We need a tethered underwater vehicle for the seabed science group. It has to swim down to 2,500 m, hover over a spot, pick up samples with an arm and bring them home. A dive is 12 hours, and we reckon on 1.8 kW averaged over it, at 48 V like the rest of our gear. The arm has to lift 25 kg at full stretch and put samples into both of our stock crates: one 320 x 320 mm, one 460 x 400 mm, both 280 mm high. The pilot has to see the hand and the crates the whole time.

The ship's tether is fixed. It is 40 mm thick, carries one fibre and a pair good for 400 V and 1.3 A, and pulls up to 44 kN. The vehicle hangs on it when it comes out of the water, so the lifting point must take all of that. The vehicle must go through a hangar door 2.1 m wide and 2.1 m high with the arm stowed, stand on 3.5 m of deck, and weigh no more than 2.3 tonnes for the deck crane. If everything on board goes dead, it must still come up. The batteries or whatever else feeds it, and the electronics, have to come out on deck without taking the vehicle apart.

We'll build one a year. It's a premium product: losing it costs far more than building it well, but don't waste money on looks. A small machine and welding shop makes it. They won't pay for moulds or casting patterns for a single vehicle, and their largest plates have to be edge-finished by hand.

The designer's answer:

**What a dive asks**

1. **Pressure.** 2,500 m x 1,025 kg/m³ x 9.81 = 25.1 MPa. Whatever can flood or be filled with oil should be, so that few housings fight this pressure.
2. **Energy.** 1.8 kW x 12 h = 21.6 kWh. The tether brings 400 V x 1.3 A = 520 W, so it can only trickle-charge. The energy goes on board.
3. **Lifting.** At about 2,000 kg, 44 kN is 2.24 times the weight. I use that factor for everything that hangs in the frame.

**Batteries that one crew can pull out**

4. **Three packs of 9 kWh, 50 kg each.** This gives 27 kWh. One case for all the cells would mean a 150 kg pack, and one leak would end the dive.
5. **Four equal cases: three for packs, one for electronics.** The tubes are 6061-T6, 280 mm outside and 210 mm inside. The weakest ring is the 275 mm cradle groove: 2 x 25.1 x 137.5² / (137.5² - 105²) = 120 MPa, against about 240 MPa yield. Packs slide out through 220 mm openings in the side frame. The electronics come out with their cap through a 286 mm one.

**Floating at 25 MPa**

6. **Syntactic foam, 420 kg/m³, rated for 3,000 m.** An empty case like the battery ones weighs 80 kg and displaces 61 kg of sea water, so air-filled tubes sink. Sixteen blocks, about 1.28 m³, lift 1.28 x (1,025 - 420) = 775 kg. Most foam sits high and the batteries sit low, which keeps the vehicle upright.
7. **A steel drop weight, 400 x 300 x 60 mm.** It weighs 56 kg, or 49 kg in water, and hangs on a burn-wire release alone. Pilot, ship or the release's own timer can fire it.

**An open mouth between two plates**

8. **Two 20 mm side frames bolted to nine box beams, 80 x 60 x 10 mm.** A tube space frame would need mitred joints and a large jig for one vehicle. Plates are laser-cut with every large opening in place. The beams flood and vent.
9. **Arm on the starboard lip, tray to port.** An arm in the middle would split the tray. From the lip, the rear crate lies 137° inboard of straight ahead, and the slew reaches 155°.
10. **A low lifting lug.** Keel and two cheeks make 45 mm of aluminium. Two crossed M24 bolts let the tether swing both ways. In a straight pull, bolt bending governs: 22 kN x 19.25 mm / 1,357 mm³ = 312 MPa, against 600 MPa for A4-80.

**Thrusters without a deep-sea shaft seal**

11. **Eight oil-filled, direct-drive units.** A dry motor's shaft seal would hold 25 MPa. Here a spring presses the oil to 0.35 bar over the sea: 124 N on a 67 mm diaphragm. Each gives 12 N m at 600 rpm, 754 W.
12. **Two push ahead, two sideways in a tunnel, two upright forward, two aft leaning 25°.** Upright, the aft pair would blow onto the shelves and floats below. Leaning, they blow out through the side windows.

**An arm that lifts 25 kg at 1.57 m**

13. **Hydraulic at 18 MPa.** An electric shoulder with a 12 N m motor would need about 56:1 gearing, plus a brake and a sealed housing, and the other joints would repeat it. Two 40 mm cylinders fit inside the upper arm instead. Slew and wrist use vane actuators, and roll a gerotor motor.

Needs are with 25 kg, in air, with estimated link masses:

| Joint | Needs, N m | Has, N m |
|---|---|---|
| Shoulder, level | 675 | 15 kN x 73.7 mm = 1,105 |
| Shoulder, lowest | 515 | 15 kN x 45.7 mm = 685 |
| Shoulder, upright | 340 | 15 kN x 31.5 mm = 472 |
| Elbow, fully open | 297 | 15 kN x 25 mm = 375 |
| Wrist pitch | 143 | 175 |
| Wrist yaw | 97 | 175 |
| Roll, load 0.3 m off axis | 74 | 75 |
| Slew, vehicle tilted 10° | 129 | 430 |

The slew's two taper bearings sit 103 mm apart. About 745 N m of tipping puts 7 kN on each, and they are rated over 70 kN.

**Seeing, wiring and hoses**

14. **The main camera tilts with the light bar, 20° up to 60° down.** A pan-and-tilt camera looks down on the front crate and the hand, one fixed camera looks ahead, and another is to look into the rear crate. One of the six lamps goes with it.
15. **An oil-filled junction box on the bulkhead shares out the harness.** Eight thrusters at 20 A and the pump at 35 A make 195 A, carried by two 95 mm² cores. The contactors switch only thrusters and pump; a standby rail keeps the computer alive.
16. **Hoses coil loosely round the slew unit**, run inside the upper arm and keep slack loops at elbow and wrist.

**Making one**

- Frame plates: 6061, laser-cut, tapped and welded. Side frames and deck are bevelled by hand.
- Beams and tray tubes: sawn stock, drilled or milled.
- Cases, thruster bodies, cylinder glands: turned 6061, anodised.
- Arm links, manifold, covers: milled 6061.
- Shafts, pins, tether fittings: stainless 316.
- Thruster clamps and bar bearings: acetal. Case cradles: routed acetal, in place of the HDPE drawn.
- Bought: foam blocks, packs, motors, propellers, pump, valves, connectors, cameras, bearings and most seals.

**Putting it together**

1. Weld keel, beams, deck and shelves into the core.
2. Fit junction box, tower floats and tunnel thrusters.
3. Bolt on the port side frame with the two forward low beams.
4. Slide in the closed cases from starboard; fit the belly floats and the other thrusters.
5. Add starboard frame, pedestal, tray, instruments and drop weight.
6. Bolt on the arm, built from the slew unit outward, then the light bar.
7. Fit tether clevis, top floats, propellers and grilles; lay the harness; trim in water.

**Check against the brief**

The model that follows still lacks the cradle, camera, foam and arm lock changes called for below; all must be put in before it is released.

- 2,500 m: tubes have a factor of 2 and the foam is rated deeper. Cases, ported caps, camera and lamps are to be pressure-tested. Bought instruments still need a depth rating.
- 12 hours at 1.8 kW: met, 27 / 1.8 = 15 h. The 470 W charger adds 5.6 kWh, so the packs give 16 of their 27 kWh, which leaves room for cold and ageing.
- 48 V: met, with 50.4 V packs.
- 25 kg at full stretch: met at every lifting joint; wrist pitch is the tightest, with 22% spare. Roll has almost none at a guessed 0.3 m off axis, so it isn't shown: the science group must give the largest offset, which may call for a bigger motor.
- Both crates: met for slew angle and reach (1.10 m to the rear one's middle, 1.20 m at the wrist); the path past the frame is to be tried.
- View of hand and crates: missed for the rear crate, which lies aft of every camera while none turns aft; hand and front crate are to be tested. One of the two fixed cameras and one of the six lamps must move under the deck and look down into the rear crate, which costs a view and a light ahead; their place, clear of the arm, has to be worked out.
- Hovering: to be tested.
- 44 kN: the lifting fittings hold in a straight pull. A slanting one also bends toggle and lug sideways, and is to be worked out at 28°, then tested; so are the keel's heat-softened welds. The HDPE case cradles come to about 23 MPa, close to yield, so a load test decides. Before it they must be routed from acetal instead, which yields at about 65 MPa: 65 / 23 = 2.8, for some 7 kg more, in water as well, which added foam must make up at the trim.
- Door and deck: met, 1.85 m wide, 1.79 m high, 3.04 m long.
- 2.3 t: about 2.0 t, to be weighed.
- Dead vehicle rises: 49 kg lighter after release, so all samples aboard must weigh less than that in water; to be tested.
- Packs and electronics out on deck: met for the electronics. The packs' 280 mm caps can't pass the 220 mm openings and must be set aside inside the frame, which is to be tried.
- No moulds: met for the shop's own parts. The foam is specified cast to size; its maker must mill it from stock blocks instead.
- Cost: not costed.

Still open: lock valves hold shoulder and elbow without power, but slew and wrist creep, so the stowed arm needs a mechanical lock. Before trimming, the vehicle should list about 1.7° to starboard with the arm stowed. The pan-and-tilt camera clears beam and float by only 5 mm; weld distortion must be reckoned against that, or the camera moved.

design.py (build123d, millimetres) builds the pieces and their assembly, and ends with product, the parts list, where each made piece names the folder of its shop programs. Its other words: bodies: what moves as one, the first standing still; joins: how the copies of a body hold; joints: a tree, each at 0 in the pose drawn; loops: pins that close a linkage; springs: their two ends; cables: drawn only; order: each copy with the way it comes from, and how far; show: about six seconds of the product at work; yearly: how many are made in a year; spec: the ratings, loads, sizes and flows of such a product; drives: what moves each axis; tools: tool points with their payload; balances: it walks, flies, swims or balances; tolerances: datums, sizes and fits that matter, by piece. Part 1 of 6:

FILE: design.py
"""Deep-sea hybrid science ROV. x runs to port, y aft from the front bar, z up from the skids."""

import math
from collections import defaultdict

from build123d import *


# Frame
HALF, SIDE_T = 665, 20  # to the inner face of a side frame; its plate
BOW, STERN = -45, 2905
SIDE_OUTLINE = [(BOW, 0, 38), (STERN, 0, 120), (STERN, 1385, 60), (1560, 1385, 500), (1230, 1490, 500), (300, 1490, 110), (300, 1322, 45), (800, 1285, 1500), (1440, 1160, 330), (1440, 540, 420), (BOW, 78, 45)]
SIDE_WINDOW = [(1590, 1270, 90), (1590, 600, 570), (2760, 600, 570), (2760, 1270, 90)]
SIDE_HOLES = [(625, 1395, 100), (770, 1388, 125), (945, 1375, 150), (1170, 1345, 160), (1400, 1250, 170), (1490, 1085, 90), (1520, 955, 60), (1575, 790, 140), (1730, 565, 270), (1450, 410, 240), (1190, 310, 170), (985, 270, 130), (815, 240, 95), (680, 215, 70)]
STERN_HOLES = [(1980, 520, 130), (2205, 480, 140), (2480, 520, 180), (2700, 570, 190), (2765, 770, 140), (2825, 975, 70), (2832, 1110, 60)]
SKID_SLOTS = [(700, 1160, 150), (1240, 1500, 190), (1680, 1900, 150), (2290, 2730, 150)]  # from, to, top
SKID = 55  # the rail left under the slots
BEAM_W, BEAM_H, BEAM_WALL, END_T, END_SCREW = 80, 60, 10, 20, 12
BEAM_L = 2 * (HALF - END_T)
VENT_D, VENT_X, VENT_Z = 9, 580, BEAM_H / 2 - BEAM_WALL - 5  # right under a beam's roof, at both ends
LOW_Z, LOW_BEAMS = 90, (500, 1585, 2205, 2825)
TOP_Z, TOP_BEAMS = 1344, (540, 1057, 1600, 2200, 2800)
LOW_TOP, TOP_UNDER, DECK_UNDER = LOW_Z + BEAM_H / 2, TOP_Z - BEAM_H / 2, TOP_Z + BEAM_H / 2
DECK_T, DECK_HALF = 6, 640
DECK_TOP = DECK_UNDER + DECK_T
PLATE = 15  # keel, shelves and pedestal
EDGE_BREAK = 0.3  # on the cut edges of plates, tray tubes, turret and arm links, before they are coated; small pieces are tumbled
SIDE_BEVEL = 0.5  # on the side frames, which the crew handles on deck
BULKHEAD_Y, BULKHEAD_T, BULKHEAD_HALF, BULKHEAD_Z = TOP_BEAMS[2] + BEAM_W / 2, 10, 205, 520
TOWER_Y, TOWER_END = BULKHEAD_Y + BULKHEAD_T, 2750
SHELF_TOP, SHELF_OUT = 775, 520
FIN_EYE, FIN_EYES = 56, [(965, 315), (1057, 305)]  # y, and height over the deck

# Lifting point, for the 44 kN of the tether
LIFT_Y, LIFT_Z, LIFT_EYE, LIFT_W, CHEEK_W, LIFT_HOLE = 1900, 1430, 50, 210, 480, 24.5
TOGGLE_L, TOGGLE_W, TOGGLE_T, TOGGLE_SLOT, EAR_END = 105, 76, 3 * PLATE, 3 * PLATE + 1, 30
CLEVIS_D, CLEVIS_SLOT, CLEVIS_NECK_D, CLEVIS_NECK, CLEVIS_TOP, BOOT_TOP = 84, 55, 58, 130, 170, 255  # heights from its pin
SHACKLE_BOLT, LIFT_LOAD, LIFT_PITCH, LIFT_ROLL = (24, 120), 44000, 29, 28  # it swings until the bend restrictor meets the floats
LIFT_BUSH, SPLIT_PIN, SPLIT_PIN_AT, SPLIT_PIN_GRIP = 30, (6.3, 40), 109, 21
TETHER_D, CONE_BASE, CONE_THROAT = 40, (54, 60), (35, 145)  # diameter and height
TAIL_Y, GROMMET_HOLE, GROMMET_BORE = 1500, 36, 28  # where the tether's tail and its plug pass the deck
TETHER = [((40, 1930, 2030), (3, 2, 10)), ((165, 2050, 2325), (5, 5, 10)), ((380, 2300, 2700), (6, 8, 10)), ((695, 2700, 3105), (10, 9, 8)), ((1180, 3000, 3335), (10, 5, 1))]  # points and headings

# Front bar and anodes
FRONT_BAR_D, FRONT_BAR_Z, FRONT_BAR_WALL, PLUG_HEAD = 50, 45, 5, 10
ANODE_AT = [(1290, 225), (1370, 225)]
STUD_ANODE, DISC_ANODE = (25, 25, 6, 6), (80, 20, 8, 12)  # diameter, height, thread and its length

# Pedestal
ARM_X, SLEW_Y, PEDESTAL_TOP = -700, 280, 315
PEDESTAL_BOLTS = [(110, 60), (260, 60), (260, 135), (410, 60), (410, 135)]
PEDESTAL_R, GUSSET_Y, BRACE_SCREWS = 185, 95, (-600, -520)

# Tray
TRAY_X, TRAY_W, TRAY_FRONT, TRAY_L = 117, 965, -95, 1560
RAIL, RAIL_WALL, RIM, RIM_WALL, TRAY_T, EAR_T = 40, 5, 30, 5, 5, 6
RAIL_L, RAIL_OUT = LOW_BEAMS[1] + BEAM_W / 2 - TRAY_FRONT, (TRAY_W + RAIL) / 2
TRAY_Z = 135  # where the crates stand
TRAY_SCREWS = (-700, -250, 250, 700)
PERFORATION, PERFORATION_PITCH = 45, 88
CRATE_H, CRATE_FLOOR, CRATE_SCREW = 280, 6, 100
CRATES = {"Front crate": (215, 195, 320, 320), "Rear crate": (50, 1085, 460, 400)}  # x, y, width, length
PROBE_AT, PROBE_D, PROBE_L, HANDLE_D, HANDLE_L, HANDLE_PIN, HOLSTER_H = (170, 315), 8, 430, 32, 205, 45, 120

# Floats: syntactic foam of 420 kg/m3, good for 3000 m; with the drop weight they trim the vehicle level
FOAM_DENSITY, FLOAT_H, FLOAT_EDGE, FLOAT_CORNER, FLOAT_SINK = 0.00042, 240, 45, 50, 30
FLOAT_IN, FLOAT_OUT = 10, 655
FRONT_FLOAT, CENTRE_FLOAT = (285, FLOAT_OUT, 470, 1130), (FLOAT_IN, 275, 700, 1130)  # x from, to; y from, to
FRONT_FLOAT_BOLT, CENTRE_FLOAT_BOLT = 140, 70
REAR_FLOAT = [(FLOAT_IN, -760), (FLOAT_OUT, -760), (FLOAT_OUT, 1000), (200, 1000), (200, 740), (FLOAT_IN, 740)]  # from the lifting point
REAR_FLOAT_H, REAR_FLOAT_BOLTS, LIFT_WELL = 300, [(x, y) for x in (250, 540) for y in (-670, 825)], (240, 340)
DECK_FLOAT, DECK_FLOAT_X, DECK_FLOAT_BOLT = (420, 410, 184), 450, 130  # under the deck, between two wells
BOW_FLOAT, BOW_FLOAT_X = (450, 420, 70), 425  # under the deck, between two beams
BOW_NOTCH = (50, 120)  # deep and wide, in its inner edge: the utility camera's lead swings through here
BOTTOM_FLOAT, BOTTOM_FLOAT_Y = (530, 1290, 100), (LOW_BEAMS[1] + LOW_BEAMS[2]) / 2  # under the cradles
TRAY_FLOAT, TRAY_FLOAT_AT = (540, 730, 110), (-70, 1075)  # under the rear crate, where it lifts the bow
TRAY_FLOAT_BOLTS = [(-103, 835), (-103, 1315)]  # between the tray's holes
TOWER_FLOAT, TOWER_FLOAT_AT, TOWER_FLOAT_BOLTS = (1080, 524, 194), (2200, 1045), [(290, 150), (-270, -150)]
BELLY_FLOAT, BELLY_FLOAT_Y, BELLY_FLOAT_BOLT = (570, 1080, 270), 2200, (-65, 270)
BELLY_RELIEF, BELLY_RELIEF_H = [(-90, -540), (-90, -360, 100), (285, -50), (285, -540)], 130  # lets water to the ahead propeller
DECK_FLOAT_BOLTS = [(DECK_FLOAT_X, s * DECK_FLOAT_BOLT) for s in (-1, 1)]
BELLY_FLOAT_X = PLATE / 2 + 2 + BELLY_FLOAT[0] / 2

# Pressure cases
CASE_D, CASE_BORE, CASE_L, CASE_SEAT, CAP_T, CAP_SPIGOT = 280, 210, 900, 212, 30, 25
CASE_Z, CASE_Y, CASE_PITCH, CASE_SCREW_R, CASE_PORT_R = 290, 1740, 310, 123, 55
CASES_Y = [CASE_Y + k * CASE_PITCH for k in range(4)]
ELECTRONICS_Y, CAP_PORT_R, CAP_PORTS = CASES_Y[1], 68, ("fibre", "instruments", "relief", "fore trunk", "supply", "aft trunk")
CRADLE_X, CRADLE_T, CRADLE_GAP, CRADLE_D, CASE_LIFT = 280, 40, 2, 275, 26  # a cradle lies in a groove of the tube, which is lifted to slide out
PACK_D, PACK_RING_ROOT, PACK_RING_Z, PACK_PAD_T = 206, 196, 340, 4
CHASSIS_W, CHASSIS_L, CHASSIS_T, DISC_T, DISC_SCREWS = 200, 800, 10, 8, [(44, 76), (-44, -76)]
DRIVER, DRIVER_AT, PAD, PAD_Y = (76, 110), [(x, z) for z in (-270, -90, 90, 270) for x in (-42, 42)], (70, 30, 6), 13
IO_BOARD, BOARD_T, BOARD_INSET, SPACER = (120, 140), 1.6, 5, 5
IO_AT, COMPUTER_AT, CONVERTER_AT, FUSES_AT, MODULE_SCREW = 260, 20, -240, -365, 90

# Junction boxes and instruments
JBOX, JBOX_Z, JBOX_WALL, JBOX_FLOOR, LID_T, GASKET_T = (400, 230, 110), 695, 16, 12, 10, 2
JBOX_FIX = [(x, y) for x in (-170, 170) for y in (-107, 107)]
JBOX_LID = [(x, y) for x in (-140, -70, 0, 70, 140) for y in (-107, 107)] + [(x, y) for x in (-192, 192) for y in (-70, 0, 70)]
JBOX_SIDE, JBOX_PORT_Z, JBOX_LOW, JBOX_PAIR = (80, 40, 0, -40), 55, -80, 21
JBOX_PAIRS = {1: ("pump", "pump command"), -1: ("feed", "feed")}  # under the thrusters' ports, on each side
JBOX_UNDER = {"log": -150, "fibre": -100, "instruments": -45, "supply": 10, "aft trunk": 75, "fore trunk": 145}
JBOX_OVER = {"tether": 0, "bow": 60, "modem": -60, "contactors": -155, "release": 155}
SOCKETS = defaultdict(lambda: "Connector", {"tether": "Hybrid connector", "fibre": "Optical connector", "instruments": "Instrument connector", "supply": "Power connector", "pump": "Power connector",
                                            "feed": "Feed connector", "bow": "Instrument connector", "fore trunk": "Trunk connector", "aft trunk": "Trunk connector", "relief": "Relief valve"})
SOCKET_THREAD = {"Connector": 16, "Hybrid connector": 16, "Optical connector": 16, "Power connector": 24, "Feed connector": 24, "Instrument connector": 24, "Trunk connector": 24, "Relief valve": 24}
CHARGER, CHARGER_AT, CHARGER_SCREWS = (100, 50, 24), (-75, 65), [(-57, 0), (57, 0)]
JBOX_OIL_X = 120
CONNECTOR_L, FITTING_L, PORT_DEPTH = 45, 12, 11.5
UNIT_AT, UNIT_SCREWS = (405, 1770), [(x, y) for x in (-75, 75) for y in (-70, 70)]  # pump and contactor box
COMPENSATOR_AT, COMPENSATOR_SCREW, COMPENSATOR_OUT = (1535, 345), (-108, -48), 103
BOW_BOX_Y, BOW_BOX_FLANGE, BOW_BOX_SCREWS, BOW_BOX_PORTS = 1200, 6.5, [(x, y) for x in (-190, 190) for y in (-35, 35)], range(-150, 151, 30)
MODEM_Y, MODEM_SCREW, DVL_X, DVL_SCREW, BEACON_AT, BEACON_PLUG = 2730, 68, -530, 75, (235, 440), (45, 0, 40)
WEIGHT, WEIGHT_X, WEIGHT_Y, WEIGHT_TOP = (400, 300, 60), 435, 2897, 330  # aft and to port, against the arm
WEIGHT_POST, HANGER_W, RELEASE_PLUG, RELEASE_SCREWS = 42, 120, 162, [(-32, 0), (32, 0)]
PAN_AT, PAN_FLANGE, PAN_TILT_Z, PAN_SCREWS, SADDLE_X, SADDLE_SCREW = (-115, 710), 6.5, -112, [(x, y) for x in (-28, 28) for y in (-44, 44)], 53, 46
PAN_PLUG, CAMERA_PLUG = (0, 55, PAN_TILT_Z), (SADDLE_X + 40, 78, 0)
PAN_BIGHT, CAMERA_BIGHT = (-40, 955, 1110), (170, 950, 1110)  # the slack of their two leads, for the whole of pan and tilt

# Thrusters, along their own z
TUBE_D, TUBE_BORE, TUBE_HALF, TAIL_D = 102, 95, 108, 108
SPIGOT_D, RADIAL_Z, CONE_SCREW_R, DOME_SCREW_R = TUBE_BORE - 0.06, 94, 32, 48
TUBE_MOUTH, MOUTH_Z = 96.5, 89
DOME_BORE, DOME_FLOOR, SPRING_SEAT, BLADDER_FOLD, BLADDER_T = 72, -208, -222, 15, 1
BIAS_PISTON_D, BIAS_PISTON_L, BIAS_CROWN, BIAS_SPRING = 62, 24, 4, (3, 40, 85, 45)  # wire, outside, free and fitted length
SHAFT_D, ROTOR_SEAT, PROP_SEAT, BEARING_D, BEARING_W = 17, 20, 14, 35, 10
FRONT_SEAT, REAR_SEAT, SUPPORT_FACE, CONE_END, TAIL_END = 76, -78, 104, 170, -177
HUB_SEAT, HUB_END, DRIVE_PIN_Z, PROP_D, PROP_PITCH = 176, 216, 184, 380, 260
TAIL_FLAT, TAIL_PLUG_Z, TAIL_FILL_Z = 51, -135, -161
CLAMP_AXIS, CLAMP_SCREWS = 63, [(x, y) for x in (-63, 63) for y in (-25, 25)]
THRUSTER_Z = SHELF_TOP + CLAMP_AXIS
AHEAD_AT, SIDEWAYS_X, UPRIGHT_X, UPRIGHT_Z, WELL_D = (410, 2640), 270, 395, 1425, 410
UPRIGHT_Y = TOP_BEAMS[2] - BEAM_W / 2 - PLATE - CLAMP_AXIS
AFT_AT, CANT = (485, 2440, 1345), 25  # the aft pair leans, and blows out through the side windows
FOOT, FOOT_T, FOOT_SCREWS = (203.5, 350, -120, 120), 10, [(x, y) for x in (240, 330) for y in (-102, 102)]  # of a sideways thruster's stand
GRILLE_D, GRILLE_T, GRILLE_Z, GRILLE_GAP, GRILLE_WEB, GRILLE_SCREW_R = 480, 6, 241, 30, 5, 224
GUARD_D, GUARD_L, GUARD_T, SPIDER_T, GUARD_SCREW = 480, 140, 4, 8, 35

# Slew unit, from the pedestal's top
SLEW_D, SLEW_FLANGE, SLEW_FOOT_R, SLEW_SCREW_R, SLEW_COVER_R = 140, 200, 85, 59, 53
SLEW_SHAFT, SLEW_HUB, SLEW_CHAMBER, SLEW_HEX, SLEW_VANE_W = 50, 64, 96, 41, 30
SLEW_PORTS, SLEW_DRAIN, COVER_DRAIN, PORT_SPOT = (62, 118), (112.5, 78.5), (-33, 0), 1
SEAL_T, SEAL_GROOVE, SEAL_DEPTH, SEAL_BED, ENERGISER = 5.25, 5.3, 4, 2.5, (4, 2.8)  # all three vane actuators slide on PTFE, and rubber behind it presses it on
CORD_D, CORD_L, CORD_GROOVE, CORD_OUT, SHOE_T, CAP_PLAY = 7, 46, 10.6, 2.4, 2, 0.03
CAP_BAND = 0.02  # plus or minus, on each of the two depths that set a vane cap's play
GLIDE_DEPTH, GLIDE_W = 2.45, 2.2  # the groove of every piston, rod and shaft seal that slides under 18 MPa
LEAD_RISE, LEAD_L, LEAD_ROUND = 0.75, 2.2, 1  # a seal enters its bore by a cone of 19 degrees with a rounded foot, ISO 3601-2
SLEW_REBATE, SLEW_HUB_CORD, WRIST_REBATE, WRIST_HUB_CORD, HUB_SQUEEZE = 3.5, 2, 2.5, 1.5, 0.2  # the hub seals' seats and O-rings
SLEW_NOSE_D, SENSOR_WALL, MAGNET_GAP = 18, 1.5, 0.8
SLEW_BOTTOM, SLEW_FLOOR, SLEW_ROOF, SLEW_SPLIT, SLEW_TOP, SLEW_PORT_Z = -68, -8, 37, 45, 91, 29
TAPER_D, TAPER_T, LOWER_SEAT, COLLAR_Z, TURRET_Z, HEX_TOP = 90, 21.75, -22, 81, 93, 36
SLEW_RANGE, SHIM_T, HEX_TIGHT = (-85, 155), 0.5, 0.03  # it swings inboard as far as the rear crate; all hexagons are press fits

# Arm
SHOULDER = (-110, 92)  # on the turret
LEAN, UPPER_L, UPPER_W, UPPER_D, UPPER_WALL = 7, 730, 150, 120, 10
ARM_HOLES = [(120, 76), (255, 66), (505, 62), (620, 52)]
ANCHOR_A, ANCHOR_B, ANCHOR_SCREWS, KEEPER_R = (-22, 348), (22, 380), [(26, 343), (-26, 385)], 15
SHOULDER_LEVER, SHOULDER_ANGLE, ELBOW_LEVER, ELBOW_ANGLE = 75, 150, 70, 25
SHOULDER_RANGE, ELBOW_RANGE = 120, 130
PIN_D, BUSH_D, KNUCKLE_W, EYE_W, EYE_GAP, SENSOR_SCREW = 20, 23, 126, 25, 26, 19
BARREL_D, BARREL_BORE, BARREL_END, BORE_START, ROD_D, CLOSED, BARREL_PORTS = 54, 40, 228, 38, 20, 285, (43, 199)
EYE_NECK, GLAND_THREAD, GLAND_BORE, GLAND_L = 42, 44, 41.5, 24
STROKE, BAND_ROOT, BAND_W, ROD_BUSH_L, WIPER = 131, 35, 5.6, 10, (28, 5)  # the piston stops both joints a little past their range
CHEEK_LANES = (26, 52)  # where the hoses pass the anchor cheeks
WRIST = (-98, -375)  # from the elbow
PITCH_FOLD_X, PITCH_FOLD_Y, PITCH_FOLD_Z, PITCH_FOLD_R = (14, -32), (-70, -37), (-295, -240), 16  # the slack of the two pitch hoses lies folded in the forearm
HAND_BIGHT = (125, -95)  # the slack of the hand's lines, for the whole of the yaw: y and z from the pitch axis
FORE_FRONT, FORE_BACK, FORE_TOP, HOOD_LOW, HOOD_HIGH = -150, -46, 36, -62, -88
FORE_BLEND, FORE_WINDOW, FORE_WINDOWS = 6, 58, (-158, -240)
FORK_GAP, FORK_W, FORK_Z = 85, 105, -313
WRIST_W, WRIST_L, WRIST_HEX, VANE_D, VANE_HUB, VANE_L, JOURNAL_D = 84, 135, 19, 61, 36, 44, 30
VANE_CAP_Z, VANE_SEAT, VANE_SCREW_R, VANE_PORT = 34, 63, 36.5, 16  # inside the wrist
COVER_SCREWS = [(x, z) for x in (-27, 27) for z in (-34, 28)]
JOURNAL_BUSH, JOURNAL_SEAL_Z, POCKET, MAGNET_RING, READ_HEAD_D = (34, 10), 38.5, (24, 5), (52, 68, 2), 12
JOURNAL_MOUTH = VANE_L / 2 + WRIST_REBATE + JOURNAL_BUSH[1]  # from the vane's middle to the floor of a bush's seat
READ_HEAD_R = (MAGNET_RING[0] + MAGNET_RING[1]) / 4
UPPER_ANODE, FORE_ANODE = (-20, UPPER_D / 2, 260), (0, FORE_FRONT + 10, -290)
MANIFOLD, MANIFOLD_X, MANIFOLD_Y, TURRET_H, MANIFOLD_SCREWS = (210, 228, 70), 24, 65, 48, [(19, 100), (19, 130)]
VALVE_COVER_H, BOARD_COVER_H, VALVE_COVER_SCREWS = 84, 34, [(u, v) for u in (-91, 91) for v in (-100, 100)]

# Manifold, with u aft and v up on its valve face
VALVE_ROWS = [(-55, -17, ("shoulder", "elbow", "pitch", "yaw")), (-12, 2, ("slew", "roll", "jaw"))]  # u, and the level of the work drillings
WORK_D, PORT_D, LOCK_T, BANJO_OUT, BANJO_REACH = 7, 3.8, 22, 5, 14
VALVE_PITCH, VALVE_PORT_R, VALVE_SCREWS = 38, 5.95, [(u, v) for u in (-11.9, 11.9) for v in (-13.1, 13.1)]  # ISO 10372, size 01
GALLERY_D, GALLERY_OFF, GALLERY_LEVEL, HEADER_V = 14, 11, 17, 82
WIRE_U, SOCKET_LEVEL, DRAIN_LEVEL, DRAINS = 40, 15, -17, [(-1, 85, -60), (1, 0, 70)]  # front or back, v, and u where it opens under the cover

# Hand, from the yaw axis
HAND_W, HAND_TOP, HAND_END, NOSE_T, NOSE_D, NOSE_SPIGOT = 96, -68, -196, 10, 78, 6
NOSE_Z = HAND_END - NOSE_T - 0.2
HAND_RIM, HAND_ANODE = NOSE_Z + NOSE_T - NOSE_SPIGOT, (24, FORK_GAP / 2, -172)
HAND_CORNERS, CHEEK_SCREWS = [(x, y) for x in (-36, 36) for y in (-32, 32)], [(x, z) for x in (-38, 38) for z in (-98, -138)]
SPINDLE_D, SPINDLE_NECK, SPINDLE_SEAT, PALM_Z = 40, 50, -120, -216  # the rotary seals' tracks, and the shaft seal's
UPPER_BEARING, LOWER_BEARING, SLEEVE_D, SLEEVE_COLLAR = (35, 62, 14), (45, 75, 10), 68, 3  # 6007 and 16009: bore, outside, width
SLEEVE_TOP, SLEEVE_END = SPINDLE_SEAT - UPPER_BEARING[2], HAND_END + LOWER_BEARING[2]
SLEEVE_RINGS, JAW_PORTS, MOTOR_RINGS, ROLL_PORTS, HAND_DRAIN = (-139, -158, -177), (-145, -171), (-75, -90.5, -106), (-83, -98), -117
HAND_PORTS = (*ROLL_PORTS, *JAW_PORTS, HAND_DRAIN)
MOTOR_D, MOTOR_L, MOTOR_ROOT, RING_GROOVE, BACK_UP_T = 70, 44, 66.2, 3.3, 1.4
BACK_UPS = dict(zip(MOTOR_RINGS, ((1,), (1, -1), (-1,))))  # each O-ring is backed on the sides that the oil drives it to
RELIEF_DEPTH, RELIEF_FLOOR, RELIEF_W = 0.6, 3.2, 6.6  # round a cross hole that a seal must pass
JAW_BORE, JAW_ROD, JAW_GLAND_TOP, PALM_SCREWS = 28, 14, -174, [(x, y) for x in (-12, 12) for y in (-27, 27)]
FINGER_X, FINGER_Z, FINGER_T, FINGER_LEVER, FINGER_SHUT, FINGER_OPEN, FINGER_POSE = 34, -279, 20, 21, 160, 40, 14
LINK_L, LINK_T, LINK_EYE, LINK_WAIST, CROSSHEAD_X, CROSSHEAD_H = 23, 10, 8.5, 12, 10, 23
JAW_PIN, JAW_BUSH, CROSSHEAD_SLOT, CROSSHEAD_THREAD = 8, 10, 9, 18
FINGER_SLOT, FINGER_SLOT_FLOOR = -6.5, -12  # the link's slot runs right through the lever, and ends square to the finger's inner face

# Light bar and main camera
BAR_Y, BAR_Z, BAR_D, BAR_IN, BAR_OUT, TILT = 290, 1487, 25, 133, 855, 24
BAR_SCREWS = (154, 412)
CAMERA_D, CAMERA_BORE, CAMERA_FLAT, CAMERA_BACK, CAMERA_FACE, SHROUD_D, SHROUD_END = 270, 188, 131, -150, 70, 290, 140
DOME_R, DOME_Z, SHROUD_SCREW_R, SHROUD_GRIP, TRUNNION_SCREWS = 108, 30, 125, 31, [(x, y) for x in (-35, 35) for y in (-20, 20)]
DOME_GROOVE_R, DOME_GROOVE_W = DOME_R + 2.3, 4  # the O-ring lies in the seat's corner, so that the glass shuts the gap behind it
SHROUD_BAND, SHROUD_NOSE = 104, (100, SHROUD_END, 90)
STALK_X, STALK_RISE, STALK_L, STALK_BEND, STALK_FOOT, TWIN = 555, 38, 245, 50, 91, 38
CLAMP_T, LAMP_ARM, LAMP_FLAT, LAMP_SCREW_Z, LAMP_BACK, LAMP_FLOOR, LAMP_FACE, LAMP_THREAD = 20, 32, 33, -12, -45, 15, 22, 60
WINDOW_D, WINDOW_T = 56, 12
POST_FLAT, POST_SCREW, LAMP_BOARD_D = 9, 33, 44
NOSE_LAMP, HANGER_SCREWS, HANGER_T = (345, 1356), [(385, 1436), (425, 1448)], 15
BRACKET, BRACKET_AT, BRACKET_SCREWS = (120, 100, 108), (370, 390), [(x, y) for x in (-35, 35) for y in (-25, 25)]
ROTATOR_X, ROTATOR_L, ROTATOR_FOOT, ROTATOR_SCREWS, CRADLE_PLATE = -286, 228, 55, [(x, y) for x in (-90, 90) for y in (-30, 30)], 10
BOW_SHELF_T, BOW_CAMERA_AT = 8, (282, 400)
APRON, APRON_SCREWS, WEB_T = (ROTATOR_L, 40, 4), (-70, 70), 6

CLEAR = {3: 3.4, 4: 4.5, 5: 5.5, 6: 6.6, 8: 9, 10: 11, 12: 13.5, 16: 17.5}
HEAD = {3: (5.5, 2.5), 4: (7, 3), 5: (8.5, 4), 6: (10, 5), 8: (13, 6), 10: (16, 8), 12: (18, 10), 16: (24, 14)}  # ISO 4762: across, key
WASHER = {5: (5.3, 15, 1.2), 6: (6.4, 18, 1.6), 8: (8.4, 24, 2), 10: (10.5, 30, 2.5), 12: (13, 37, 3)}  # ISO 7093, on plastics and foam
SINK = {4: 8, 5: 9.5, 6: 11, 8: 14, 10: 18, 12: 20, 16: 26}
X, Y, Z = Vector(1, 0, 0), Vector(0, 1, 0), Vector(0, 0, 1)
BASE, CUT = (Align.CENTER, Align.CENTER, Align.MIN), Mode.SUBTRACT


def polar(r, angle):
    return r * math.cos(math.radians(angle)), r * math.sin(math.radians(angle))


def ring_of(r, count, start=0):
    return [polar(r, start + 360 * k / count) for k in range(count)]


def at(origin, z=Z, x=None):
    return Location(Plane(origin, x_dir=x, z_dir=z))


def outline(corners, plane=Plane.XY):
    """A sketch through corners (u, v), or (u, v, radius) where they are rounded."""
    points, ends = [Vector(*c[:2]) for c in corners], []
    for k, corner in enumerate(corners):
        here, r = points[k], corner[2] if len(corner) > 2 else 0
        back, on = (points[k - 1] - here).normalized(), (points[(k + 1) % len(points)] - here).normalized()
        half = math.radians(back.get_angle(on)) / 2
        reach = r / math.tan(half)
        ends.append((here + back * reach, here + (back + on).normalized() * (r / math.sin(half) - r), here + on * reach) if r else (here, None, here))
    with BuildSketch(plane) as sketch:
        with BuildLine():
            for k, (start, middle, end) in enumerate(ends):
                if (start - ends[k - 1][2]).length > 1e-6:
                    Line(ends[k - 1][2], start)
                if middle is not None:
                    ThreePointArc(start, middle, end)
        make_face()
    return sketch.sketch


def oblong(u0, u1, v0, v1, r=0):
    return [(u0, v0, r), (u1, v0, r), (u1, v1, r), (u0, v1, r)]


def centred(w, h, r=0):
    return oblong(-w / 2, w / 2, -h / 2, h / 2, r)


def mirrored(half):
    """The corners of one half, followed by those of the other."""
    return half + [(-c[0], *c[1:]) for c in reversed(half)]


def hexagon(flats, turn=0):
    return ring_of(flats / math.sqrt(3), 6, turn)


def prism(corners, start, end, plane=Plane.XY, mode=Mode.ADD):
    extrude(outline(corners, plane.offset(start)), amount=end - start, dir=plane.z_dir, mode=mode)


def turned(profile, mode=Mode.ADD, plane=Plane.XY):
    """Revolves the corners (r, z) about the plane's z."""
    revolve(outline(profile, Plane(plane.origin, x_dir=plane.x_dir, z_dir=-plane.y_dir)), Axis(plane.origin, plane.z_dir), mode=mode)


def groove(r, root, z, width):
    """The four corners of a groove round z, in rising order."""
    return [(r, z - width / 2), (root, z - width / 2), (root, z + width / 2), (r, z + width / 2)]


def glide_groove(r, face, z, way):
    """A glide ring's groove in a wall at r. The ring slides on the diameter face."""
    return groove(r, face / 2 + way * GLIDE_DEPTH, z, GLIDE_W)


def relief(r, z, way):
    """A shallow groove with sloping flanks, outward (1) or inward (-1) from a wall at r; it keeps a passing seal off the edge of a cross hole."""
    root = r + way * RELIEF_DEPTH
    return [(r, z - RELIEF_W / 2), (root, z - RELIEF_FLOOR / 2), (root, z + RELIEF_FLOOR / 2), (r, z + RELIEF_W / 2)]


def seal_lead(r, z, way):
    """The lead-in of a bore of radius r, from its mouth at z; the bore runs on upward (1) or downward (-1)."""
    return [(r + LEAD_RISE, z), (r, z + way * LEAD_L, LEAD_ROUND)]


def rods(d, length, points, way=Z, mode=Mode.ADD):
    with Locations(*[at(p, way) for p in points]):
        Cylinder(d / 2, length, align=BASE, mode=mode)


def holes(d, depth, points, way=Z):
    rods(d, depth, points, way, CUT)


def level(points, z):
    return [(u, v, z) for u, v in points]


def radial(d, depth, r, z, angles):
    for angle in angles:
        holes(d, depth, [(*polar(r, angle), z)], -Vector(*polar(1, angle)))


def vane_chamber(d, hub, abutment, depth, corner, plane):
    """The room that a vane sweeps, sunk below the plane; the abutment, with the groove for its seal, stands toward the plane's y."""
    with BuildSketch(plane) as room:
        Circle(d / 2)
        Rectangle(abutment, d, align=(Align.CENTER, Align.MIN), mode=CUT)
        fillet([v for v in room.vertices() if v.Y > hub / 2], corner)
        Circle(hub / 2 + 0.05)
        with Locations((0, hub / 2)):
            SlotCenterToCenter(2 * CORD_OUT, CORD_GROOVE, rotation=90)
    extrude(room.sketch, amount=depth, dir=-plane.z_dir, mode=CUT)


def vane(d, hub, width, start, end, corner):
    """A hub with one vane toward -y."""
    with BuildSketch(Plane.XY.offset(start)) as blade:
        Rectangle(width, d, align=(Align.CENTER, Align.MAX))
        Circle(hub / 2)
        Circle(d / 2 - 0.05, mode=Mode.INTERSECT)
        fillet([v for v in blade.vertices() if -hub / 2 < v.Y < -1], corner)
    extrude(blade.sketch, amount=end - start)


def leg_end(hub, x):
    """How far out the round end of a vane seal's leg is centred, so that it butts on the hub seal's rim."""
    return math.sqrt(((hub + SEAL_GROOVE) / 2 + 0.02) ** 2 - x**2)


def seal_track(x, width, start):
    """Along a vane, from a round end centred at start out past its tip."""
    return oblong(x - width / 2, x + width / 2, -start - 30, width / 2 - start, width / 2)


def vane_groove(hub, tip, low, high, x=0):
    """Round a vane's tip and along both its ends."""
    prism(oblong(x - SEAL_GROOVE / 2, x + SEAL_GROOVE / 2, -tip - 5, SEAL_DEPTH - tip), low, high, mode=CUT)
    for z in (low, high - SEAL_DEPTH):
        prism(seal_track(x, SEAL_GROOVE, leg_end(hub, x)), z, z + SEAL_DEPTH, mode=CUT)


def vane_seal(chamber, floor, roof, hub, tip, low, high, x=0):
    """A U of PTFE that fills the groove's width, and slides on the chamber's wall, floor and roof."""
    skin = SEAL_DEPTH - SEAL_BED
    with BuildPart() as seal:
        prism(seal_track(x, SEAL_T, leg_end(hub, x)), floor, roof)
        rods(chamber, roof - floor, [(0, 0, floor)], mode=Mode.INTERSECT)
        prism(oblong(x - SEAL_T, x + SEAL_T, skin - tip, 0), low + skin, high - skin, mode=CUT)
    return seal.part


def vane_energiser(hub, tip, low, high, x=0):
    """A U of rubber under the vane seal, drawn in y and z; its tips press into the groove's round ends."""
    (thick, band), root = ENERGISER, leg_end(hub, x) - 2.1
    bend = lambda inset: [(-root, low + inset), (inset - tip, low + inset), (inset - tip, high - inset), (-root, high - inset)]
    with BuildPart() as energiser:
        prism(bend(SEAL_DEPTH) + bend(SEAL_DEPTH - band)[::-1], 0, thick)
    return energiser.part


def hub_seal(hub, shaft, height, cord):
    """A PTFE ring over the rebate's floor at z = 0. The shaft backs its bore, and an O-ring under its rim presses it on the hub's end."""
    r, bore, foot, rim = hub / 2 + 0.04, shaft / 2 + 0.03, hub / 2 - 1.4 * cord, cord * (1 - HUB_SQUEEZE)
    with BuildPart() as seal:
        turned([(bore, 0.2), (foot, 0.2), (foot, rim), (r, rim), (r, height), (bore + 0.5, height), (bore, height - 1.4)])
    return seal.part


def abutment_shoe(hub, length):
    """A PTFE strip, hollowed to the hub that it slides on at y = 0."""
    half = CORD_GROOVE / 2 - 0.025
    with BuildPart() as shoe:
        prism(oblong(-half, half, -SHOE_T, SHOE_T), 0, length)
        holes(hub, length, [(0, -hub / 2)])
    return shoe.part


def hexagon_lead(flats, end, way):
    """Chamfers the end of a hexagon that points up (1) or down (-1), for its press fit."""
    r = flats / 2 - 0.5
    turned([(r, end), (r + 6, end), (r + 6, end - way * 4)], CUT)


# ---------------------------------------------------------------- frame


def make_side_frame():
    with BuildPart() as frame:
        prism(SIDE_OUTLINE, 0, SIDE_T)
        prism(SIDE_WINDOW, 0, SIDE_T, mode=CUT)
        for start, end, top in SKID_SLOTS:
            prism(oblong(start, end, SKID, top, 45), 0, SIDE_T, mode=CUT)
        for y, z, d in SIDE_HOLES + STERN_HOLES:
            holes(d, SIDE_T, [(y, z)])
        holes(CASE_BORE + 10, SIDE_T, [(y, CASE_Z) for y in CASES_Y])  # the packs slide out here
        holes(CASE_D + 6, SIDE_T, [(ELECTRONICS_Y, CASE_Z)])  # and the chassis with its cap
        holes(CLEAR[12], SIDE_T, [(y, z + dz) for y, z in beam_places() for dz in (-END_SCREW, END_SCREW)] + [(0, FRONT_BAR_Z)])
        holes(12, SIDE_T, PEDESTAL_BOLTS)
        holes(CLEAR[8], SIDE_T, HANGER_SCREWS + [(COMPENSATOR_AT[0], COMPENSATOR_AT[1] + dz) for dz in COMPENSATOR_SCREW])
        holes(8, SIDE_T, ANODE_AT)
        holes(CLEAR[6], SIDE_T, [NOSE_LAMP])
    return frame.part


def beam_places():
    return [(y, LOW_Z) for y in LOW_BEAMS] + [(y, TOP_Z) for y in TOP_BEAMS]


def box_tube(length, w, h, wall, r):
    """A hollow section along x, about the origin."""
    prism(centred(w, h, r), -length / 2, length / 2, Plane.YZ)
    prism(centred(w - 2 * wall, h - 2 * wall), -length / 2, length / 2, Plane.YZ, CUT)


def cross_beam(on_top=(), in_front=()):
    """A box beam that floods from below and vents through both walls, where the deck can't cover the holes; on_top lists (thread, x), in_front the x of M10 holes."""
    with BuildPart() as beam:
        box_tube(BEAM_L, BEAM_W, BEAM_H, BEAM_WALL, 4)
        holes(14, BEAM_WALL, [(x, 0, -BEAM_H / 2) for x in (-560, 560)])
        holes(VENT_D, BEAM_W, [(s * VENT_X, -BEAM_W / 2, VENT_Z) for s in (-1, 1)], Y)
        for d, x in on_top:
            holes(d, BEAM_WALL, [(x, 0, BEAM_H / 2)], -Z)
        for x in in_front:
            holes(10, BEAM_WALL, [(x, -BEAM_W / 2, 0)], Y)
    return beam.part


RAIL_HOLES, CRADLE_HOLES = [(10, TRAY_X + s * RAIL_OUT) for s in (-1, 1)], [(10, s * CRADLE_X) for s in (-1, 1)]


def make_deck_beam():
    return cross_beam()


def make_bow_beam():
    return cross_beam(RAIL_HOLES, BRACE_SCREWS)


def make_tray_beam():
    return cross_beam(RAIL_HOLES + CRADLE_HOLES, (DVL_X - DVL_SCREW, DVL_X + DVL_SCREW))


def make_cradle_beam():
    return cross_beam(CRADLE_HOLES)


def make_beam_end():
    with BuildPart() as end:
        prism(centred(BEAM_W + 16, BEAM_H + 2 * DECK_T, 6), 0, END_T)
        holes(12, END_T, [(0, -END_SCREW), (0, END_SCREW)])
    return end.part


def tower_float_bolts():
    return [(TOWER_FLOAT_AT[0] + s * u, TOWER_FLOAT_AT[1] + v) for s in (-1, 1) for u, v in TOWER_FLOAT_BOLTS]


def lug():
    """The corners of the lifting lug, from aft forward; its flanks fall at 45 degrees."""
    half, apex = LIFT_W / 2, LIFT_Z + LIFT_EYE * math.sqrt(2)
    return [(LIFT_Y + half, DECK_UNDER), (LIFT_Y + half, apex - half), (LIFT_Y, apex, LIFT_EYE), (LIFT_Y - half, apex - half), (LIFT_Y - half, DECK_UNDER)]


def make_keel():
    """Carries the lift from the tether to the deck and the beams."""
    foot, stern, step = LOW_BEAMS[2] - BEAM_W / 2, LOW_BEAMS[3] + BEAM_W / 2, TOP_BEAMS[3] - BEAM_W / 2 - 1
    with BuildPart() as keel:
        prism([(TOWER_Y, BULKHEAD_Z), (foot - 300, BULKHEAD_Z - 60, 60), (foot - 300, LOW_TOP, 20), (stern, LOW_TOP), (stern, BULKHEAD_Z, 60), (TOWER_END, 640, 60), (TOWER_END, 1200, 60), (TOP_BEAMS[4] + BEAM_W / 2, 1280, 20), (TOP_BEAMS[4] + BEAM_W / 2, TOP_UNDER),
               (step, TOP_UNDER), (step, DECK_UNDER), *lug(), (TOWER_Y, DECK_UNDER)], 0, PLATE)
        with BuildSketch():
            with Locations(*[(y, CASE_Z + CASE_LIFT / 2) for y in CASES_Y]):
                SlotCenterToCenter(CASE_LIFT, CASE_D + 6, rotation=90)
        extrude(amount=PLATE, mode=CUT)
        holes(WELL_D, PLATE, [TOWER_FLOAT_AT])
        holes(200, PLATE, [(2600, 990)])
        holes(190, PLATE, [(y, 620) for y in (1850, 2100, 2350, 2600)])
        holes(12, PLATE, tower_float_bolts())
        holes(LIFT_BUSH, PLATE, [(LIFT_Y, LIFT_Z)])
    return keel.part


def make_lift_cheek():
    """One on each face of the keel trebles the lug, and spreads a side pull under the deck."""
    fore, aft = LIFT_Y - CHEEK_W / 2, LIFT_Y + CHEEK_W / 2
    with BuildPart() as cheek:
        prism([(fore, TOP_UNDER, 20), (aft, TOP_UNDER, 20), (aft, DECK_UNDER), *lug(), (fore, DECK_UNDER)], 0, PLATE)
        holes(LIFT_BUSH, PLATE, [(LIFT_Y, LIFT_Z)])
    return cheek.part


def make_bulkhead():
    with BuildPart() as bulkhead:
        prism(oblong(-BULKHEAD_HALF, BULKHEAD_HALF, BULKHEAD_Z, DECK_UNDER - 10, 15), 0, BULKHEAD_T)
        holes(CLEAR[8], BULKHEAD_T, [(x, JBOX_Z + z) for x, z in JBOX_FIX])
    return bulkhead.part


def belly_float_bolts():
    return [(BELLY_FLOAT_X + BELLY_FLOAT_BOLT[0], BELLY_FLOAT_Y + s * BELLY_FLOAT_BOLT[1]) for s in (-1, 1)]


def make_thruster_shelf():
    with BuildPart() as shelf:
        prism([(PLATE / 2, TOWER_Y), (SHELF_OUT, TOWER_Y, 30), (SHELF_OUT, TOWER_END, 20), (PLATE / 2, TOWER_END)], 0, PLATE)
        holes(150, PLATE, [(125, y) for y in range(1770, 2700, 215)])
        holes(150, PLATE, [(420, 1970), (410, 2345)])
        holes(8, PLATE, [(AHEAD_AT[0] + u, AHEAD_AT[1] + v) for u, v in CLAMP_SCREWS] + [(x, TOWER_FLOAT_AT[0] + y) for x, y in FOOT_SCREWS])
        holes(8, PLATE, [(UNIT_AT[0] + u, UNIT_AT[1] + v) for u, v in UNIT_SCREWS])
        holes(CLEAR[12], PLATE, belly_float_bolts())
        holes(6, 20, [(AHEAD_AT[0] + s * GUARD_SCREW, TOWER_END, PLATE / 2) for s in (-1, 1)], -Y)
    return shelf.part


def make_thruster_plate():
    """Stands on a deck beam and takes an upright thruster's clamp."""
    with BuildPart() as plate:
        prism(oblong(-85, 85, TOP_UNDER + 10 - UPRIGHT_Z, 45, 10), 0, PLATE)
        holes(8, PLATE, CLAMP_SCREWS)
    return plate.part


def make_thruster_strut():
    """Spans two deck beams, edge on to an aft thruster's jet."""
    with BuildPart() as strut:
        prism(oblong(TOP_BEAMS[3] + BEAM_W / 2 - AFT_AT[1], TOP_BEAMS[4] - BEAM_W / 2 - AFT_AT[1], -45, 55), -PLATE / 2, PLATE / 2)
        holes(8, PLATE, level(CLAMP_SCREWS, -PLATE / 2))
    return strut.part


def make_tunnel_foot():
    with BuildPart() as foot:
        prism(oblong(*FOOT, 5), 0, FOOT_T)
        holes(CLEAR[8], FOOT_T, FOOT_SCREWS)
    return foot.part


STAND_H = TOWER_FLOAT_AT[1] - SHELF_TOP - FOOT_T


def make_tunnel_post():
    """Takes a sideways thruster's clamp; the grille braces it."""
    inner = FOOT[0] + GRILLE_T
    with BuildPart() as post:
        prism([(inner, -STAND_H), (FOOT[1] - 10, -STAND_H), (SIDEWAYS_X + 45, 85, 10), (inner, 85)], 0, PLATE)
        holes(8, PLATE, [(SIDEWAYS_X + v, u) for u, v in CLAMP_SCREWS])
    return post.part


def middle(box):
    return (box[0] + box[1]) / 2, (box[2] + box[3]) / 2


def float_bolts(box, apart):
    return [(middle(box)[0], middle(box)[1] + s * apart) for s in (-1, 1)]


def make_deck():
    both = lambda points: [(s * x, y) for s in (-1, 1) for x, y in points]
    bolts = both(float_bolts(FRONT_FLOAT, FRONT_FLOAT_BOLT) + float_bolts(CENTRE_FLOAT, CENTRE_FLOAT_BOLT) + [(x, LIFT_Y + y) for x, y in REAR_FLOAT_BOLTS + DECK_FLOAT_BOLTS])
    with BuildPart() as deck:
        prism(oblong(-DECK_HALF, DECK_HALF, TOP_BEAMS[0] - BEAM_W / 2 + 10, TOP_BEAMS[4] + BEAM_W / 2 - 10, 20), 0, DECK_T)
        holes(WELL_D, DECK_T, both([(UPRIGHT_X, UPRIGHT_Y)]))
        for s in (-1, 1):
            prism(oblong(s * 240, s * 1000, AFT_AT[1] - WELL_D / 2, AFT_AT[1] + WELL_D / 2, 200), 0, DECK_T, mode=CUT)
        holes(130, DECK_T, both([(330, 680), (330, 920), (560, 800), (400, 1190), (105, 1420), (105, 2380), (105, 2560), (330, 1800), (330, 2000), (550, 1770), (550, 2030)]))
        prism([(u, LIFT_Y + v, r) for u, v, r in centred(3 * PLATE + 1, LIFT_W + 8, 2)], 0, DECK_T, mode=CUT)
        holes(GROMMET_HOLE, DECK_T, [(0, TAIL_Y)])
        holes(CLEAR[12], DECK_T, bolts)
        holes(6, DECK_T, [(x, BOW_BOX_Y + y) for x, y in BOW_BOX_SCREWS] + [(s * MODEM_SCREW, MODEM_Y) for s in (-1, 1)])
        holes(5, DECK_T, [(PAN_AT[0] + x, PAN_AT[1] + y) for x, y in PAN_SCREWS])
    return deck.part


def make_fin():
    """The bail for the deck crew's tag lines; its eyes stand free above the centre floats."""
    with BuildPart() as fin:
        prism([(895, 0), (1400, 0), (1400, 320, 220), (895, 395, 40)], 0, PLATE)
        holes(FIN_EYE, PLATE, FIN_EYES)
    return fin.part


def make_bow_shelf():
    with BuildPart() as shelf:
        prism(oblong(195, 460, BRACKET_AT[1] - 65, TOP_BEAMS[0] + BEAM_W / 2 - 10, 15), 0, BOW_SHELF_T)
        holes(CLEAR[8], BOW_SHELF_T, [(BRACKET_AT[0] + x, BRACKET_AT[1] + y) for x, y in BRACKET_SCREWS] + [(BEACON_AT[0] + s * 15, BEACON_AT[1]) for s in (-1, 1)])
        holes(CLEAR[5], BOW_SHELF_T, [(BOW_CAMERA_AT[0], BOW_CAMERA_AT[1] + s * SADDLE_SCREW) for s in (-1, 1)])
    return shelf.part


def make_front_bar():
    with BuildPart() as bar:
        rods(FRONT_BAR_D, 2 * (HALF - PLUG_HEAD), [(0, 0, PLUG_HEAD - HALF)])
        holes(FRONT_BAR_D - 2 * FRONT_BAR_WALL, 2 * HALF, [(0, 0, -HALF)])
        holes(8, FRONT_BAR_D, [(0, -FRONT_BAR_D / 2, s * VENT_X) for s in (-1, 1)], Y)  # it floods from below and vents above
    return bar.part


def make_bar_plug():
    r, spigot = FRONT_BAR_D / 2, FRONT_BAR_D / 2 - FRONT_BAR_WALL - 0.15
    with BuildPart() as plug:
        turned([(6, 0), (r, 0), (r, PLUG_HEAD), (spigot, PLUG_HEAD), (spigot, 29), (spigot - 1, 30), (6, 30)])
    return plug.part


def make_pedestal_web():
    top, gap = PEDESTAL_TOP - PLATE, SLEW_D / 2 + 10
    with BuildPart() as web:
        prism([(-38, 8, 30), (560, 8, 30), (620, 170, 80), (560, top), (SLEW_Y + gap, top), (SLEW_Y + gap, 222, 10), (SLEW_Y - gap, 222, 10), (SLEW_Y - gap, top), (105, top), (160, 185, 110), (-38, 80, 30)], 0, PLATE)
        holes(CLEAR[12], PLATE, PEDESTAL_BOLTS)
        holes(26, PLATE, [(0, FRONT_BAR_Z)])
        holes(52, PLATE, [(LOW_BEAMS[0], LOW_Z)])
    return web.part


def make_pedestal_top():
    with BuildPart() as top:
        prism(oblong(-PEDESTAL_R, PEDESTAL_R, -PEDESTAL_R, PEDESTAL_R + 120, PEDESTAL_R), 0, PLATE)
        holes(SLEW_D + 1, PLATE, [(0, 0)])
        holes(CLEAR[12], PLATE, ring_of(SLEW_FOOT_R, 4, 45))
    return top.part


def make_pedestal_gusset():
    with BuildPart() as gusset:
        prism([(0, 0), (125, 0), (125, -15), (40, -40, 60), (15, -84), (0, -84)], 0, PLATE)
    return gusset.part


def make_pedestal_brace():
    with BuildPart() as brace:
        prism([(-640, LOW_Z - 25, 10), (-480, LOW_Z - 25, 10), (-480, LOW_TOP + 10, 20), (-550, 210, 120), (-550, PEDESTAL_TOP - PLATE), (-640, PEDESTAL_TOP - PLATE)], 0, PLATE)
        holes(CLEAR[10], PLATE, [(x, LOW_Z) for x in BRACE_SCREWS])
    return brace.part


def make_tether_toggle():
    """Its two pins lie crossed, so that the clevis follows the tether's pull both ways."""
    half = TOGGLE_W / 2
    with BuildPart() as toggle:
        prism(mirrored([(half, -EAR_END, 3), (half, TOGGLE_L + half, half - 1)]), -TOGGLE_T / 2, TOGGLE_T / 2)
        prism(mirrored([(TOGGLE_SLOT / 2, -EAR_END), (TOGGLE_SLOT / 2, LIFT_EYE + 15, 11)]), -TOGGLE_T / 2, TOGGLE_T / 2, mode=CUT)
        holes(LIFT_HOLE, TOGGLE_W, [(-half, 0, 0)], X)
        holes(LIFT_BUSH, TOGGLE_T, [(0, TOGGLE_L, -TOGGLE_T / 2)])
    return toggle.part

def make_tether_clevis():
    """The tether's jacket ends in the mouth. Its strength fibres are splayed and potted in the cone, where the pull wedges the resin."""
    r, neck, mouth, base, throat = CLEVIS_D / 2, CLEVIS_NECK_D / 2, TETHER_D / 2 + 0.5, CONE_BASE[0] / 2, CONE_THROAT[0] / 2
    with BuildPart() as clevis:
        turned([(base, -EAR_END), (r - 1, -EAR_END), (r, 1 - EAR_END), (r, CLEVIS_NECK - 30), (r - 4, CLEVIS_NECK), (neck, CLEVIS_NECK), (neck, CLEVIS_TOP - 1), (neck - 1, CLEVIS_TOP),
                (mouth + 1, CLEVIS_TOP), (mouth, CLEVIS_TOP - 2), (mouth, CONE_THROAT[1] + 3), (throat, CONE_THROAT[1] + 1), (throat, CONE_THROAT[1]), (base, CONE_BASE[1])])
        prism(mirrored([(TOGGLE_SLOT / 2, -EAR_END), (TOGGLE_SLOT / 2, CLEVIS_SLOT, 11)]), -r, r, Plane.XZ, CUT)
        for s in (-1, 1):
            prism(oblong(s * TOGGLE_W / 2, s * r, -r, r), -EAR_END, EAR_END, mode=CUT)
        holes(LIFT_HOLE, CLEVIS_D, [(r, 0, 0)], -X)
    return clevis.part


def make_weight_post():
    """Stands on the stern beam."""
    with BuildPart() as post:
        prism(oblong(-HANGER_W / 2, HANGER_W / 2, 0, WEIGHT_TOP - LOW_TOP), 0, PLATE)
    return post.part


def make_weight_ledge():
    """The release stands on it, and draws the drop weight up against it."""
    with BuildPart() as ledge:
        prism(oblong(-HANGER_W / 2 - 8, HANGER_W / 2 + 8, -WEIGHT_POST - PLATE - 8, WEIGHT[2] / 2, 6), 0, PLATE)
        holes(18, PLATE, [(0, 0)])
        holes(6, PLATE, RELEASE_SCREWS)
    return ledge.part


def make_drop_weight():
    """Flat bar. It hangs on the release's stud alone, with nothing under it."""
    w, h, t = WEIGHT
    with BuildPart() as weight:
        prism(centred(w, t), -h, 0)
        holes(12, 26, [(0, 0)], -Z)
    return weight.part


# ---------------------------------------------------------------- tray


def make_tray_rail():
    along = lambda y: y - TRAY_FRONT - RAIL_L / 2
    with BuildPart() as rail:
        box_tube(RAIL_L, RAIL, RAIL, RAIL_WALL, 3)
        for y in (40, 200, 360, 640, 800, 960, 1120, 1280, 1440):
            prism([(along(y) + u, v, r) for u, v, r in centred(90, 14, 7)], 0, RAIL, mode=CUT)
        holes(SINK[10], RAIL, [(along(y), 0) for y in LOW_BEAMS[:2]])
        holes(CLEAR[10], RAIL, [(along(y), 0) for y in LOW_BEAMS[:2]], -Z)
        holes(5, RAIL, [(along(y), -RAIL / 2, 0) for y in (-30, 30)], Y)
        holes(18, RAIL, [(along(y), -RAIL / 2, 0) for y in (80, 120, 160)], Y)
    return rail.part


def make_tray_side():
    with BuildPart() as side:
        box_tube(TRAY_L, RIM, RIM, RIM_WALL, 3)
        holes(5, RIM / 2, [(x, 0) for x in TRAY_SCREWS], -Z)
    return side.part


def make_tray_rib():
    with BuildPart() as rib:
        box_tube(TRAY_W - 2 * RIM, RIM, RIM, RIM_WALL, 3)
        holes(5, RIM / 2, [(0, 0)], -Z)
        holes(8, RIM, level([(-400, 0), (400, 0)], -RIM / 2))  # it floods from below and vents above
    return rib.part


RIB_Y = [k * (TRAY_L - RIM) / 2 for k in (-1, 0, 1)]
DECK_SCREWS = [(s * (TRAY_W - RIM) / 2, y) for s in (-1, 1) for y in TRAY_SCREWS] + [(0, y) for y in RIB_Y]
CRATE_SCREWS = [(x + s * CRATE_SCREW, y) for x, y, _, _ in CRATES.values() for s in (-1, 1)]


def make_tray_deck():
    local = lambda points: [(x - TRAY_X, y - TRAY_FRONT - TRAY_L / 2) for x, y in points]
    taken = local(CRATE_SCREWS + [PROBE_AT])
    grid = [((i + (j % 2) / 2 - 4.5) * PERFORATION_PITCH, s * (70 + j * 80)) for s in (-1, 1) for j in range(9) for i in range(10 - j % 2)]
    with BuildPart() as deck:
        prism(centred(TRAY_W - 1, TRAY_L, 5), 0, TRAY_T)
        holes(PERFORATION, TRAY_T, [p for p in grid if all(math.dist(p, q) > 36 for q in taken)])
        holes(CLEAR[5], TRAY_T, DECK_SCREWS)
        holes(CLEAR[6], TRAY_T, local([PROBE_AT]))
        holes(CLEAR[10], TRAY_T, local(TRAY_FLOAT_BOLTS))
        holes(8, TRAY_T, [(x, y) for x in (-400, 400) for y in RIB_Y])
        holes(5, TRAY_T, local(CRATE_SCREWS))
    return deck.part


def make_tray_ear():
    top = LOW_TOP + RAIL - FRONT_BAR_Z
    with BuildPart() as ear:
        prism([(-38, -38, 37), (38, -38, 37), (42, top, 5), (-42, top, 5)], 0, EAR_T)
        holes(FRONT_BAR_D + 1, EAR_T, [(0, 0)])
        holes(CLEAR[5], EAR_T, [(y, top - RAIL / 2) for y in (-30, 30)])
    return ear.part


def crate(name, floor_holes):
    _, _, w, length = CRATES[name]
    with BuildPart() as box:
        prism(centred(w, length, 12), 0, CRATE_H)
        prism(centred(w - 16, length - 16, 6), CRATE_FLOOR, CRATE_H, mode=CUT)
        for plane, span in ((Plane.XZ, w), (Plane.YZ, length)):
            count, face = int((span - 70) / 48), (w + length - span) / 2
            for s in (-1, 1):  # sunk panels leave the rim, two ribs, the foot and the corner posts standing
                for low, high in ((12, 34), (40, 206), (212, CRATE_H - 14)):
                    prism(oblong(24 - span / 2, span / 2 - 24, low, high), *sorted((s * face, s * (face - 5))), plane, CUT)
            with BuildSketch(plane):
                with Locations(*[((i - (count - 1 - j % 2) / 2) * 48, 70 + j * 27) for j in range(5) for i in range(count - j % 2)]):
                    Polygon((-19, 0), (0, -21), (19, 0), (0, 21), align=None)
                with Locations((0, CRATE_H - 45)):
                    SlotOverall(110, 32)
            extrude(amount=w, both=True, mode=CUT)
        holes(40, CRATE_FLOOR, [(x, y) for x in (-50, 50) for y in (-90, -30, 30)])
        holes(CLEAR[6], CRATE_FLOOR, [(-CRATE_SCREW, 0), (CRATE_SCREW, 0)] + floor_holes)
    return box.part


def make_front_crate():
    return crate("Front crate", [(PROBE_AT[0] - CRATES["Front crate"][0], PROBE_AT[1] - CRATES["Front crate"][1])])


def make_rear_crate():
    return crate("Rear crate", [])


def make_probe_holster():
    with BuildPart() as holster:
        turned([(3, 0), (25, 0), (25, HOLSTER_H - 1), (24, HOLSTER_H), (12, HOLSTER_H), (4.25, HOLSTER_H - 10), (4.25, 40), (0, 40), (0, 22), (3, 22)])
    return holster.part


def make_probe_rod():
    with BuildPart() as rod:
        rods(PROBE_D, PROBE_L, [(0, 0)])
        holes(3, PROBE_D, [(-PROBE_D / 2, 0, PROBE_L - 66 + HANDLE_PIN)], X)
    return rod.part


def make_probe_handle():
    r = HANDLE_D / 2
    with BuildPart() as handle:
        turned([(PROBE_D / 2 + 0.05, 0), (r, 0, 3), (r, HANDLE_L, 3), (0, HANDLE_L), (0, 66), (PROBE_D / 2 + 0.05, 66)])
        holes(3, HANDLE_D, [(-r, 0, HANDLE_PIN)], X)
    return handle.part


# ---------------------------------------------------------------- floats


def float_block(corners, height, bolts, edge=0, bore=16):
    prism(corners, 0, height)
    if edge:
        fillet(edges().group_by(Axis.Z)[-1], edge)
        chamfer(edges().group_by(Axis.Z)[0], 8)  # clears the deck's weld beads
    holes(bore, height, bolts)
    holes(45, FLOAT_SINK, level(bolts, height), -Z)


def top_float(box, apart):
    with BuildPart() as block:
        float_block(centred(box[1] - box[0], box[3] - box[2], FLOAT_CORNER), FLOAT_H, [(0, -apart), (0, apart)], FLOAT_EDGE)
    return block.part


def make_front_float():
    return top_float(FRONT_FLOAT, FRONT_FLOAT_BOLT)


def make_centre_float():
    return top_float(CENTRE_FLOAT, CENTRE_FLOAT_BOLT)


def aft_axis(side):
    across, up = polar(1, 90 + CANT)
    return Vector(side * across, 0, up)


def grille_seats(side):
    """Where the grilles lie in the two wells of a rear float."""
    wells = (((UPRIGHT_X, UPRIGHT_Y, UPRIGHT_Z), Z), (AFT_AT, aft_axis(side)))
    return [at((side * x, y - LIFT_Y, z - DECK_TOP), axis, Y) * Pos(0, 0, GRILLE_Z) for (x, y, z), axis in wells]


def make_rear_float():
    with BuildPart() as block:
        float_block([(*corner, FLOAT_CORNER) for corner in REAR_FLOAT], REAR_FLOAT_H, REAR_FLOAT_BOLTS, FLOAT_EDGE)
        for seat in map(Plane, grille_seats(1)):
            holes(WELL_D, REAR_FLOAT_H + 20, [seat.origin], -seat.z_dir)
            holes(GRILLE_D + 4, REAR_FLOAT_H, [seat.origin], seat.z_dir)
            holes(8, 30, [seat.from_local_coords(p) for p in GRILLE_SCREWS], -seat.z_dir)
        prism(centred(*LIFT_WELL, 110), 0, REAR_FLOAT_H, mode=CUT)
        holes(GROMMET_HOLE + 14, REAR_FLOAT_H, [(0, TAIL_Y - LIFT_Y)])
        holes(24, 15, DECK_FLOAT_BOLTS)  # room for the screws' heads
    return block.part


def make_starboard_rear_float():
    return mirror(make_rear_float(), Plane.YZ)


def hung_float(size, apart, aside=0, notch=None, **more):
    with BuildPart() as block:
        float_block(centred(*size[:2], 25), size[2], [(aside, -apart), (aside, apart)], **more)
        if notch:
            prism([(u - size[0] / 2, v, r) for u, v, r in centred(2 * notch[0], notch[1], 25)], 0, size[2], mode=CUT)
    return block.part


def make_bow_float():
    return hung_float(BOW_FLOAT, FRONT_FLOAT_BOLT, middle(FRONT_FLOAT)[0] - BOW_FLOAT_X, BOW_NOTCH)


def make_bottom_float():
    return hung_float(BOTTOM_FLOAT, CRADLE_X, bore=12)


def make_tray_float():
    local = lambda points: [(x - TRAY_FLOAT_AT[0], TRAY_FLOAT_AT[1] - y) for x, y in points]
    with BuildPart() as block:
        float_block(centred(*TRAY_FLOAT[:2], 25), TRAY_FLOAT[2], local(TRAY_FLOAT_BOLTS), bore=12)
        holes(12, 8, local(p for p in CRATE_SCREWS if p[1] > LOW_BEAMS[0]))  # room for the tips of the rear crate's screws
    return block.part


def make_deck_float():
    return hung_float(DECK_FLOAT, DECK_FLOAT_BOLT)


def make_tower_float():
    with BuildPart() as block:
        float_block(centred(*TOWER_FLOAT[:2], 25), TOWER_FLOAT[2], TOWER_FLOAT_BOLTS)
        holes(WELL_D, TOWER_FLOAT[2], [(0, 0)])  # the sideways thrusters' tunnel
    return block.part


def make_belly_float():
    with BuildPart() as block:
        float_block(centred(*BELLY_FLOAT[:2], FLOAT_CORNER), BELLY_FLOAT[2], [(BELLY_FLOAT_BOLT[0], s * BELLY_FLOAT_BOLT[1]) for s in (-1, 1)])
        prism(BELLY_RELIEF, 0, BELLY_RELIEF_H, mode=CUT)
    return block.part


def make_starboard_belly_float():
    return mirror(make_belly_float(), Plane.XZ)
